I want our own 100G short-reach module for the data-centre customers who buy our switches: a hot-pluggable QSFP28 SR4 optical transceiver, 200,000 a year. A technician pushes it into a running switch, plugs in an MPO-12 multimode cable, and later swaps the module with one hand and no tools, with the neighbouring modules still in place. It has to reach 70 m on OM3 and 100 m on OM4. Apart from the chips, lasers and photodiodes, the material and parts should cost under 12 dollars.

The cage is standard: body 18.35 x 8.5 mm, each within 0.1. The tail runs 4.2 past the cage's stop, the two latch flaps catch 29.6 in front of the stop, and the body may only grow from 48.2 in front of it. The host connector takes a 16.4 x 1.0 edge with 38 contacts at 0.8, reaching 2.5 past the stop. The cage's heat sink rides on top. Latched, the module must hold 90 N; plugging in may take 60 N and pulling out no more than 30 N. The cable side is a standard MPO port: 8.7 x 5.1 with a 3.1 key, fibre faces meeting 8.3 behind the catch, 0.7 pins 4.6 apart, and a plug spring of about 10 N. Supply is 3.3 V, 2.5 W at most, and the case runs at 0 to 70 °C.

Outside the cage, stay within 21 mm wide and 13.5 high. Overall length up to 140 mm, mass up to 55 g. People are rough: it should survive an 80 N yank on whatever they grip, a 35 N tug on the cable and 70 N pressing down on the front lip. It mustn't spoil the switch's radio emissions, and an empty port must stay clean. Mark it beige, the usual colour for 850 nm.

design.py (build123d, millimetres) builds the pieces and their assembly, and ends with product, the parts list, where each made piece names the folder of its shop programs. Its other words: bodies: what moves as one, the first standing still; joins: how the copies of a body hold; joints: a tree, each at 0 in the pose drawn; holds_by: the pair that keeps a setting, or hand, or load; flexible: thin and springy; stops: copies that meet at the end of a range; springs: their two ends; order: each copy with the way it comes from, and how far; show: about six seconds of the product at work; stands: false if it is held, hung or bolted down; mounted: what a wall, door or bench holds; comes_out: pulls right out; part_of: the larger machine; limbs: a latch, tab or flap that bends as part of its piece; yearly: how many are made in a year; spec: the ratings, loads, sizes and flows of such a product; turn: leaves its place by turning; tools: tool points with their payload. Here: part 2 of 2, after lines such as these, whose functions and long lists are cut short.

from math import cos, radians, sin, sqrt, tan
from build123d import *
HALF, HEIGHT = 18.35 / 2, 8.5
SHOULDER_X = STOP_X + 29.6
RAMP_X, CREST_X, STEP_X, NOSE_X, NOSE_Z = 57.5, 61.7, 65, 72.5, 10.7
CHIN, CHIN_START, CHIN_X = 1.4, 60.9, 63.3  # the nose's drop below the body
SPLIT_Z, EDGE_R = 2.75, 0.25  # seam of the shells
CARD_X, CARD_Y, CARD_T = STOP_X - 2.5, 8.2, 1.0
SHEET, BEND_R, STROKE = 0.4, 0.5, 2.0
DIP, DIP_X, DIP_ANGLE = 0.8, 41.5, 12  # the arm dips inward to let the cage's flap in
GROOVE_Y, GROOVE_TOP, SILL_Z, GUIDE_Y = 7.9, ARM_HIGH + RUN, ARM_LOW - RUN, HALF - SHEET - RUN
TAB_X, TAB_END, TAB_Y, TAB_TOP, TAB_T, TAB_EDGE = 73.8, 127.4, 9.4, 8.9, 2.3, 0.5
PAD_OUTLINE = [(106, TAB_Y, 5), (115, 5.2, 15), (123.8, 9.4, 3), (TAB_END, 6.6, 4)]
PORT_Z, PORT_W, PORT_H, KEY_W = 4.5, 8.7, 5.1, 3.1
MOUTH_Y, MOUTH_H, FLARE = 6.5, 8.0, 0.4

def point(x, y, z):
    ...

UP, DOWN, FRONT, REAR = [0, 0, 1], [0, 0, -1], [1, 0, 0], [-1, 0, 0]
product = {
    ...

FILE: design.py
    "show": [
        {"move": {"unplug": 14}, "seconds": 1.5},
        {"move": {"release": STROKE}, "seconds": 1},
        {"move": {"release": 0}, "seconds": 0.5},
        {"move": {"release": STROKE}, "seconds": 1},
        {"move": {"release": 0}, "seconds": 0.5},
        {"move": {"unplug": 0}, "seconds": 1.5},
    ],
    "stands": False,
    "mounted": ["Upper shell-1", "Lower shell-1"],  # slid into the host's cage and latched there
    "part_of": "network switch",

    "spec": {
        "size": [TAB_END, 2 * TAB_Y, NOSE_Z + CHIN],
        "volts": 3.3,
        "watts": 2.5,
        "grams": 48,
        "mates": [["Upper shell-1", "QSFP module"], ["MPO receptacle-1", "MPO adapter"], ["MT ferrule-1", "MT ferrule"]],
        "swap": {"pull": FRONT, "grip": "Pull tab-1", "release": "release", "tools": False},
        "work": [{"drive": "release", "by": "finger", "out": "release", "travel": STROKE, "newtons": 5}],
        "loads": [{"joint": "release", "newtons": 90, "at": point(PAD_OUTLINE[1][0], 0, TAB_TOP - TAB_T / 2)},
                  {"on": "MT ferrule-1", "newtons": 12, "way": REAR},
                  {"on": "Circuit board-1", "newtons": 60, "way": FRONT, "at": point(CARD_X, 0, SPLIT_Z)},
                  {"on": "Upper shell-1", "newtons": 125, "way": REAR, "at": point(SHOULDER_X, HALF - DIP, GROOVE_TOP - 1)},
                  {"on": "Lower shell-1", "newtons": 80, "way": DOWN, "at": point(NOSE_X - 1, 0, PORT_Z - MOUTH_H / 2)},
                  {"on": "MPO receptacle-1", "newtons": 40, "way": FRONT}],
    },
}
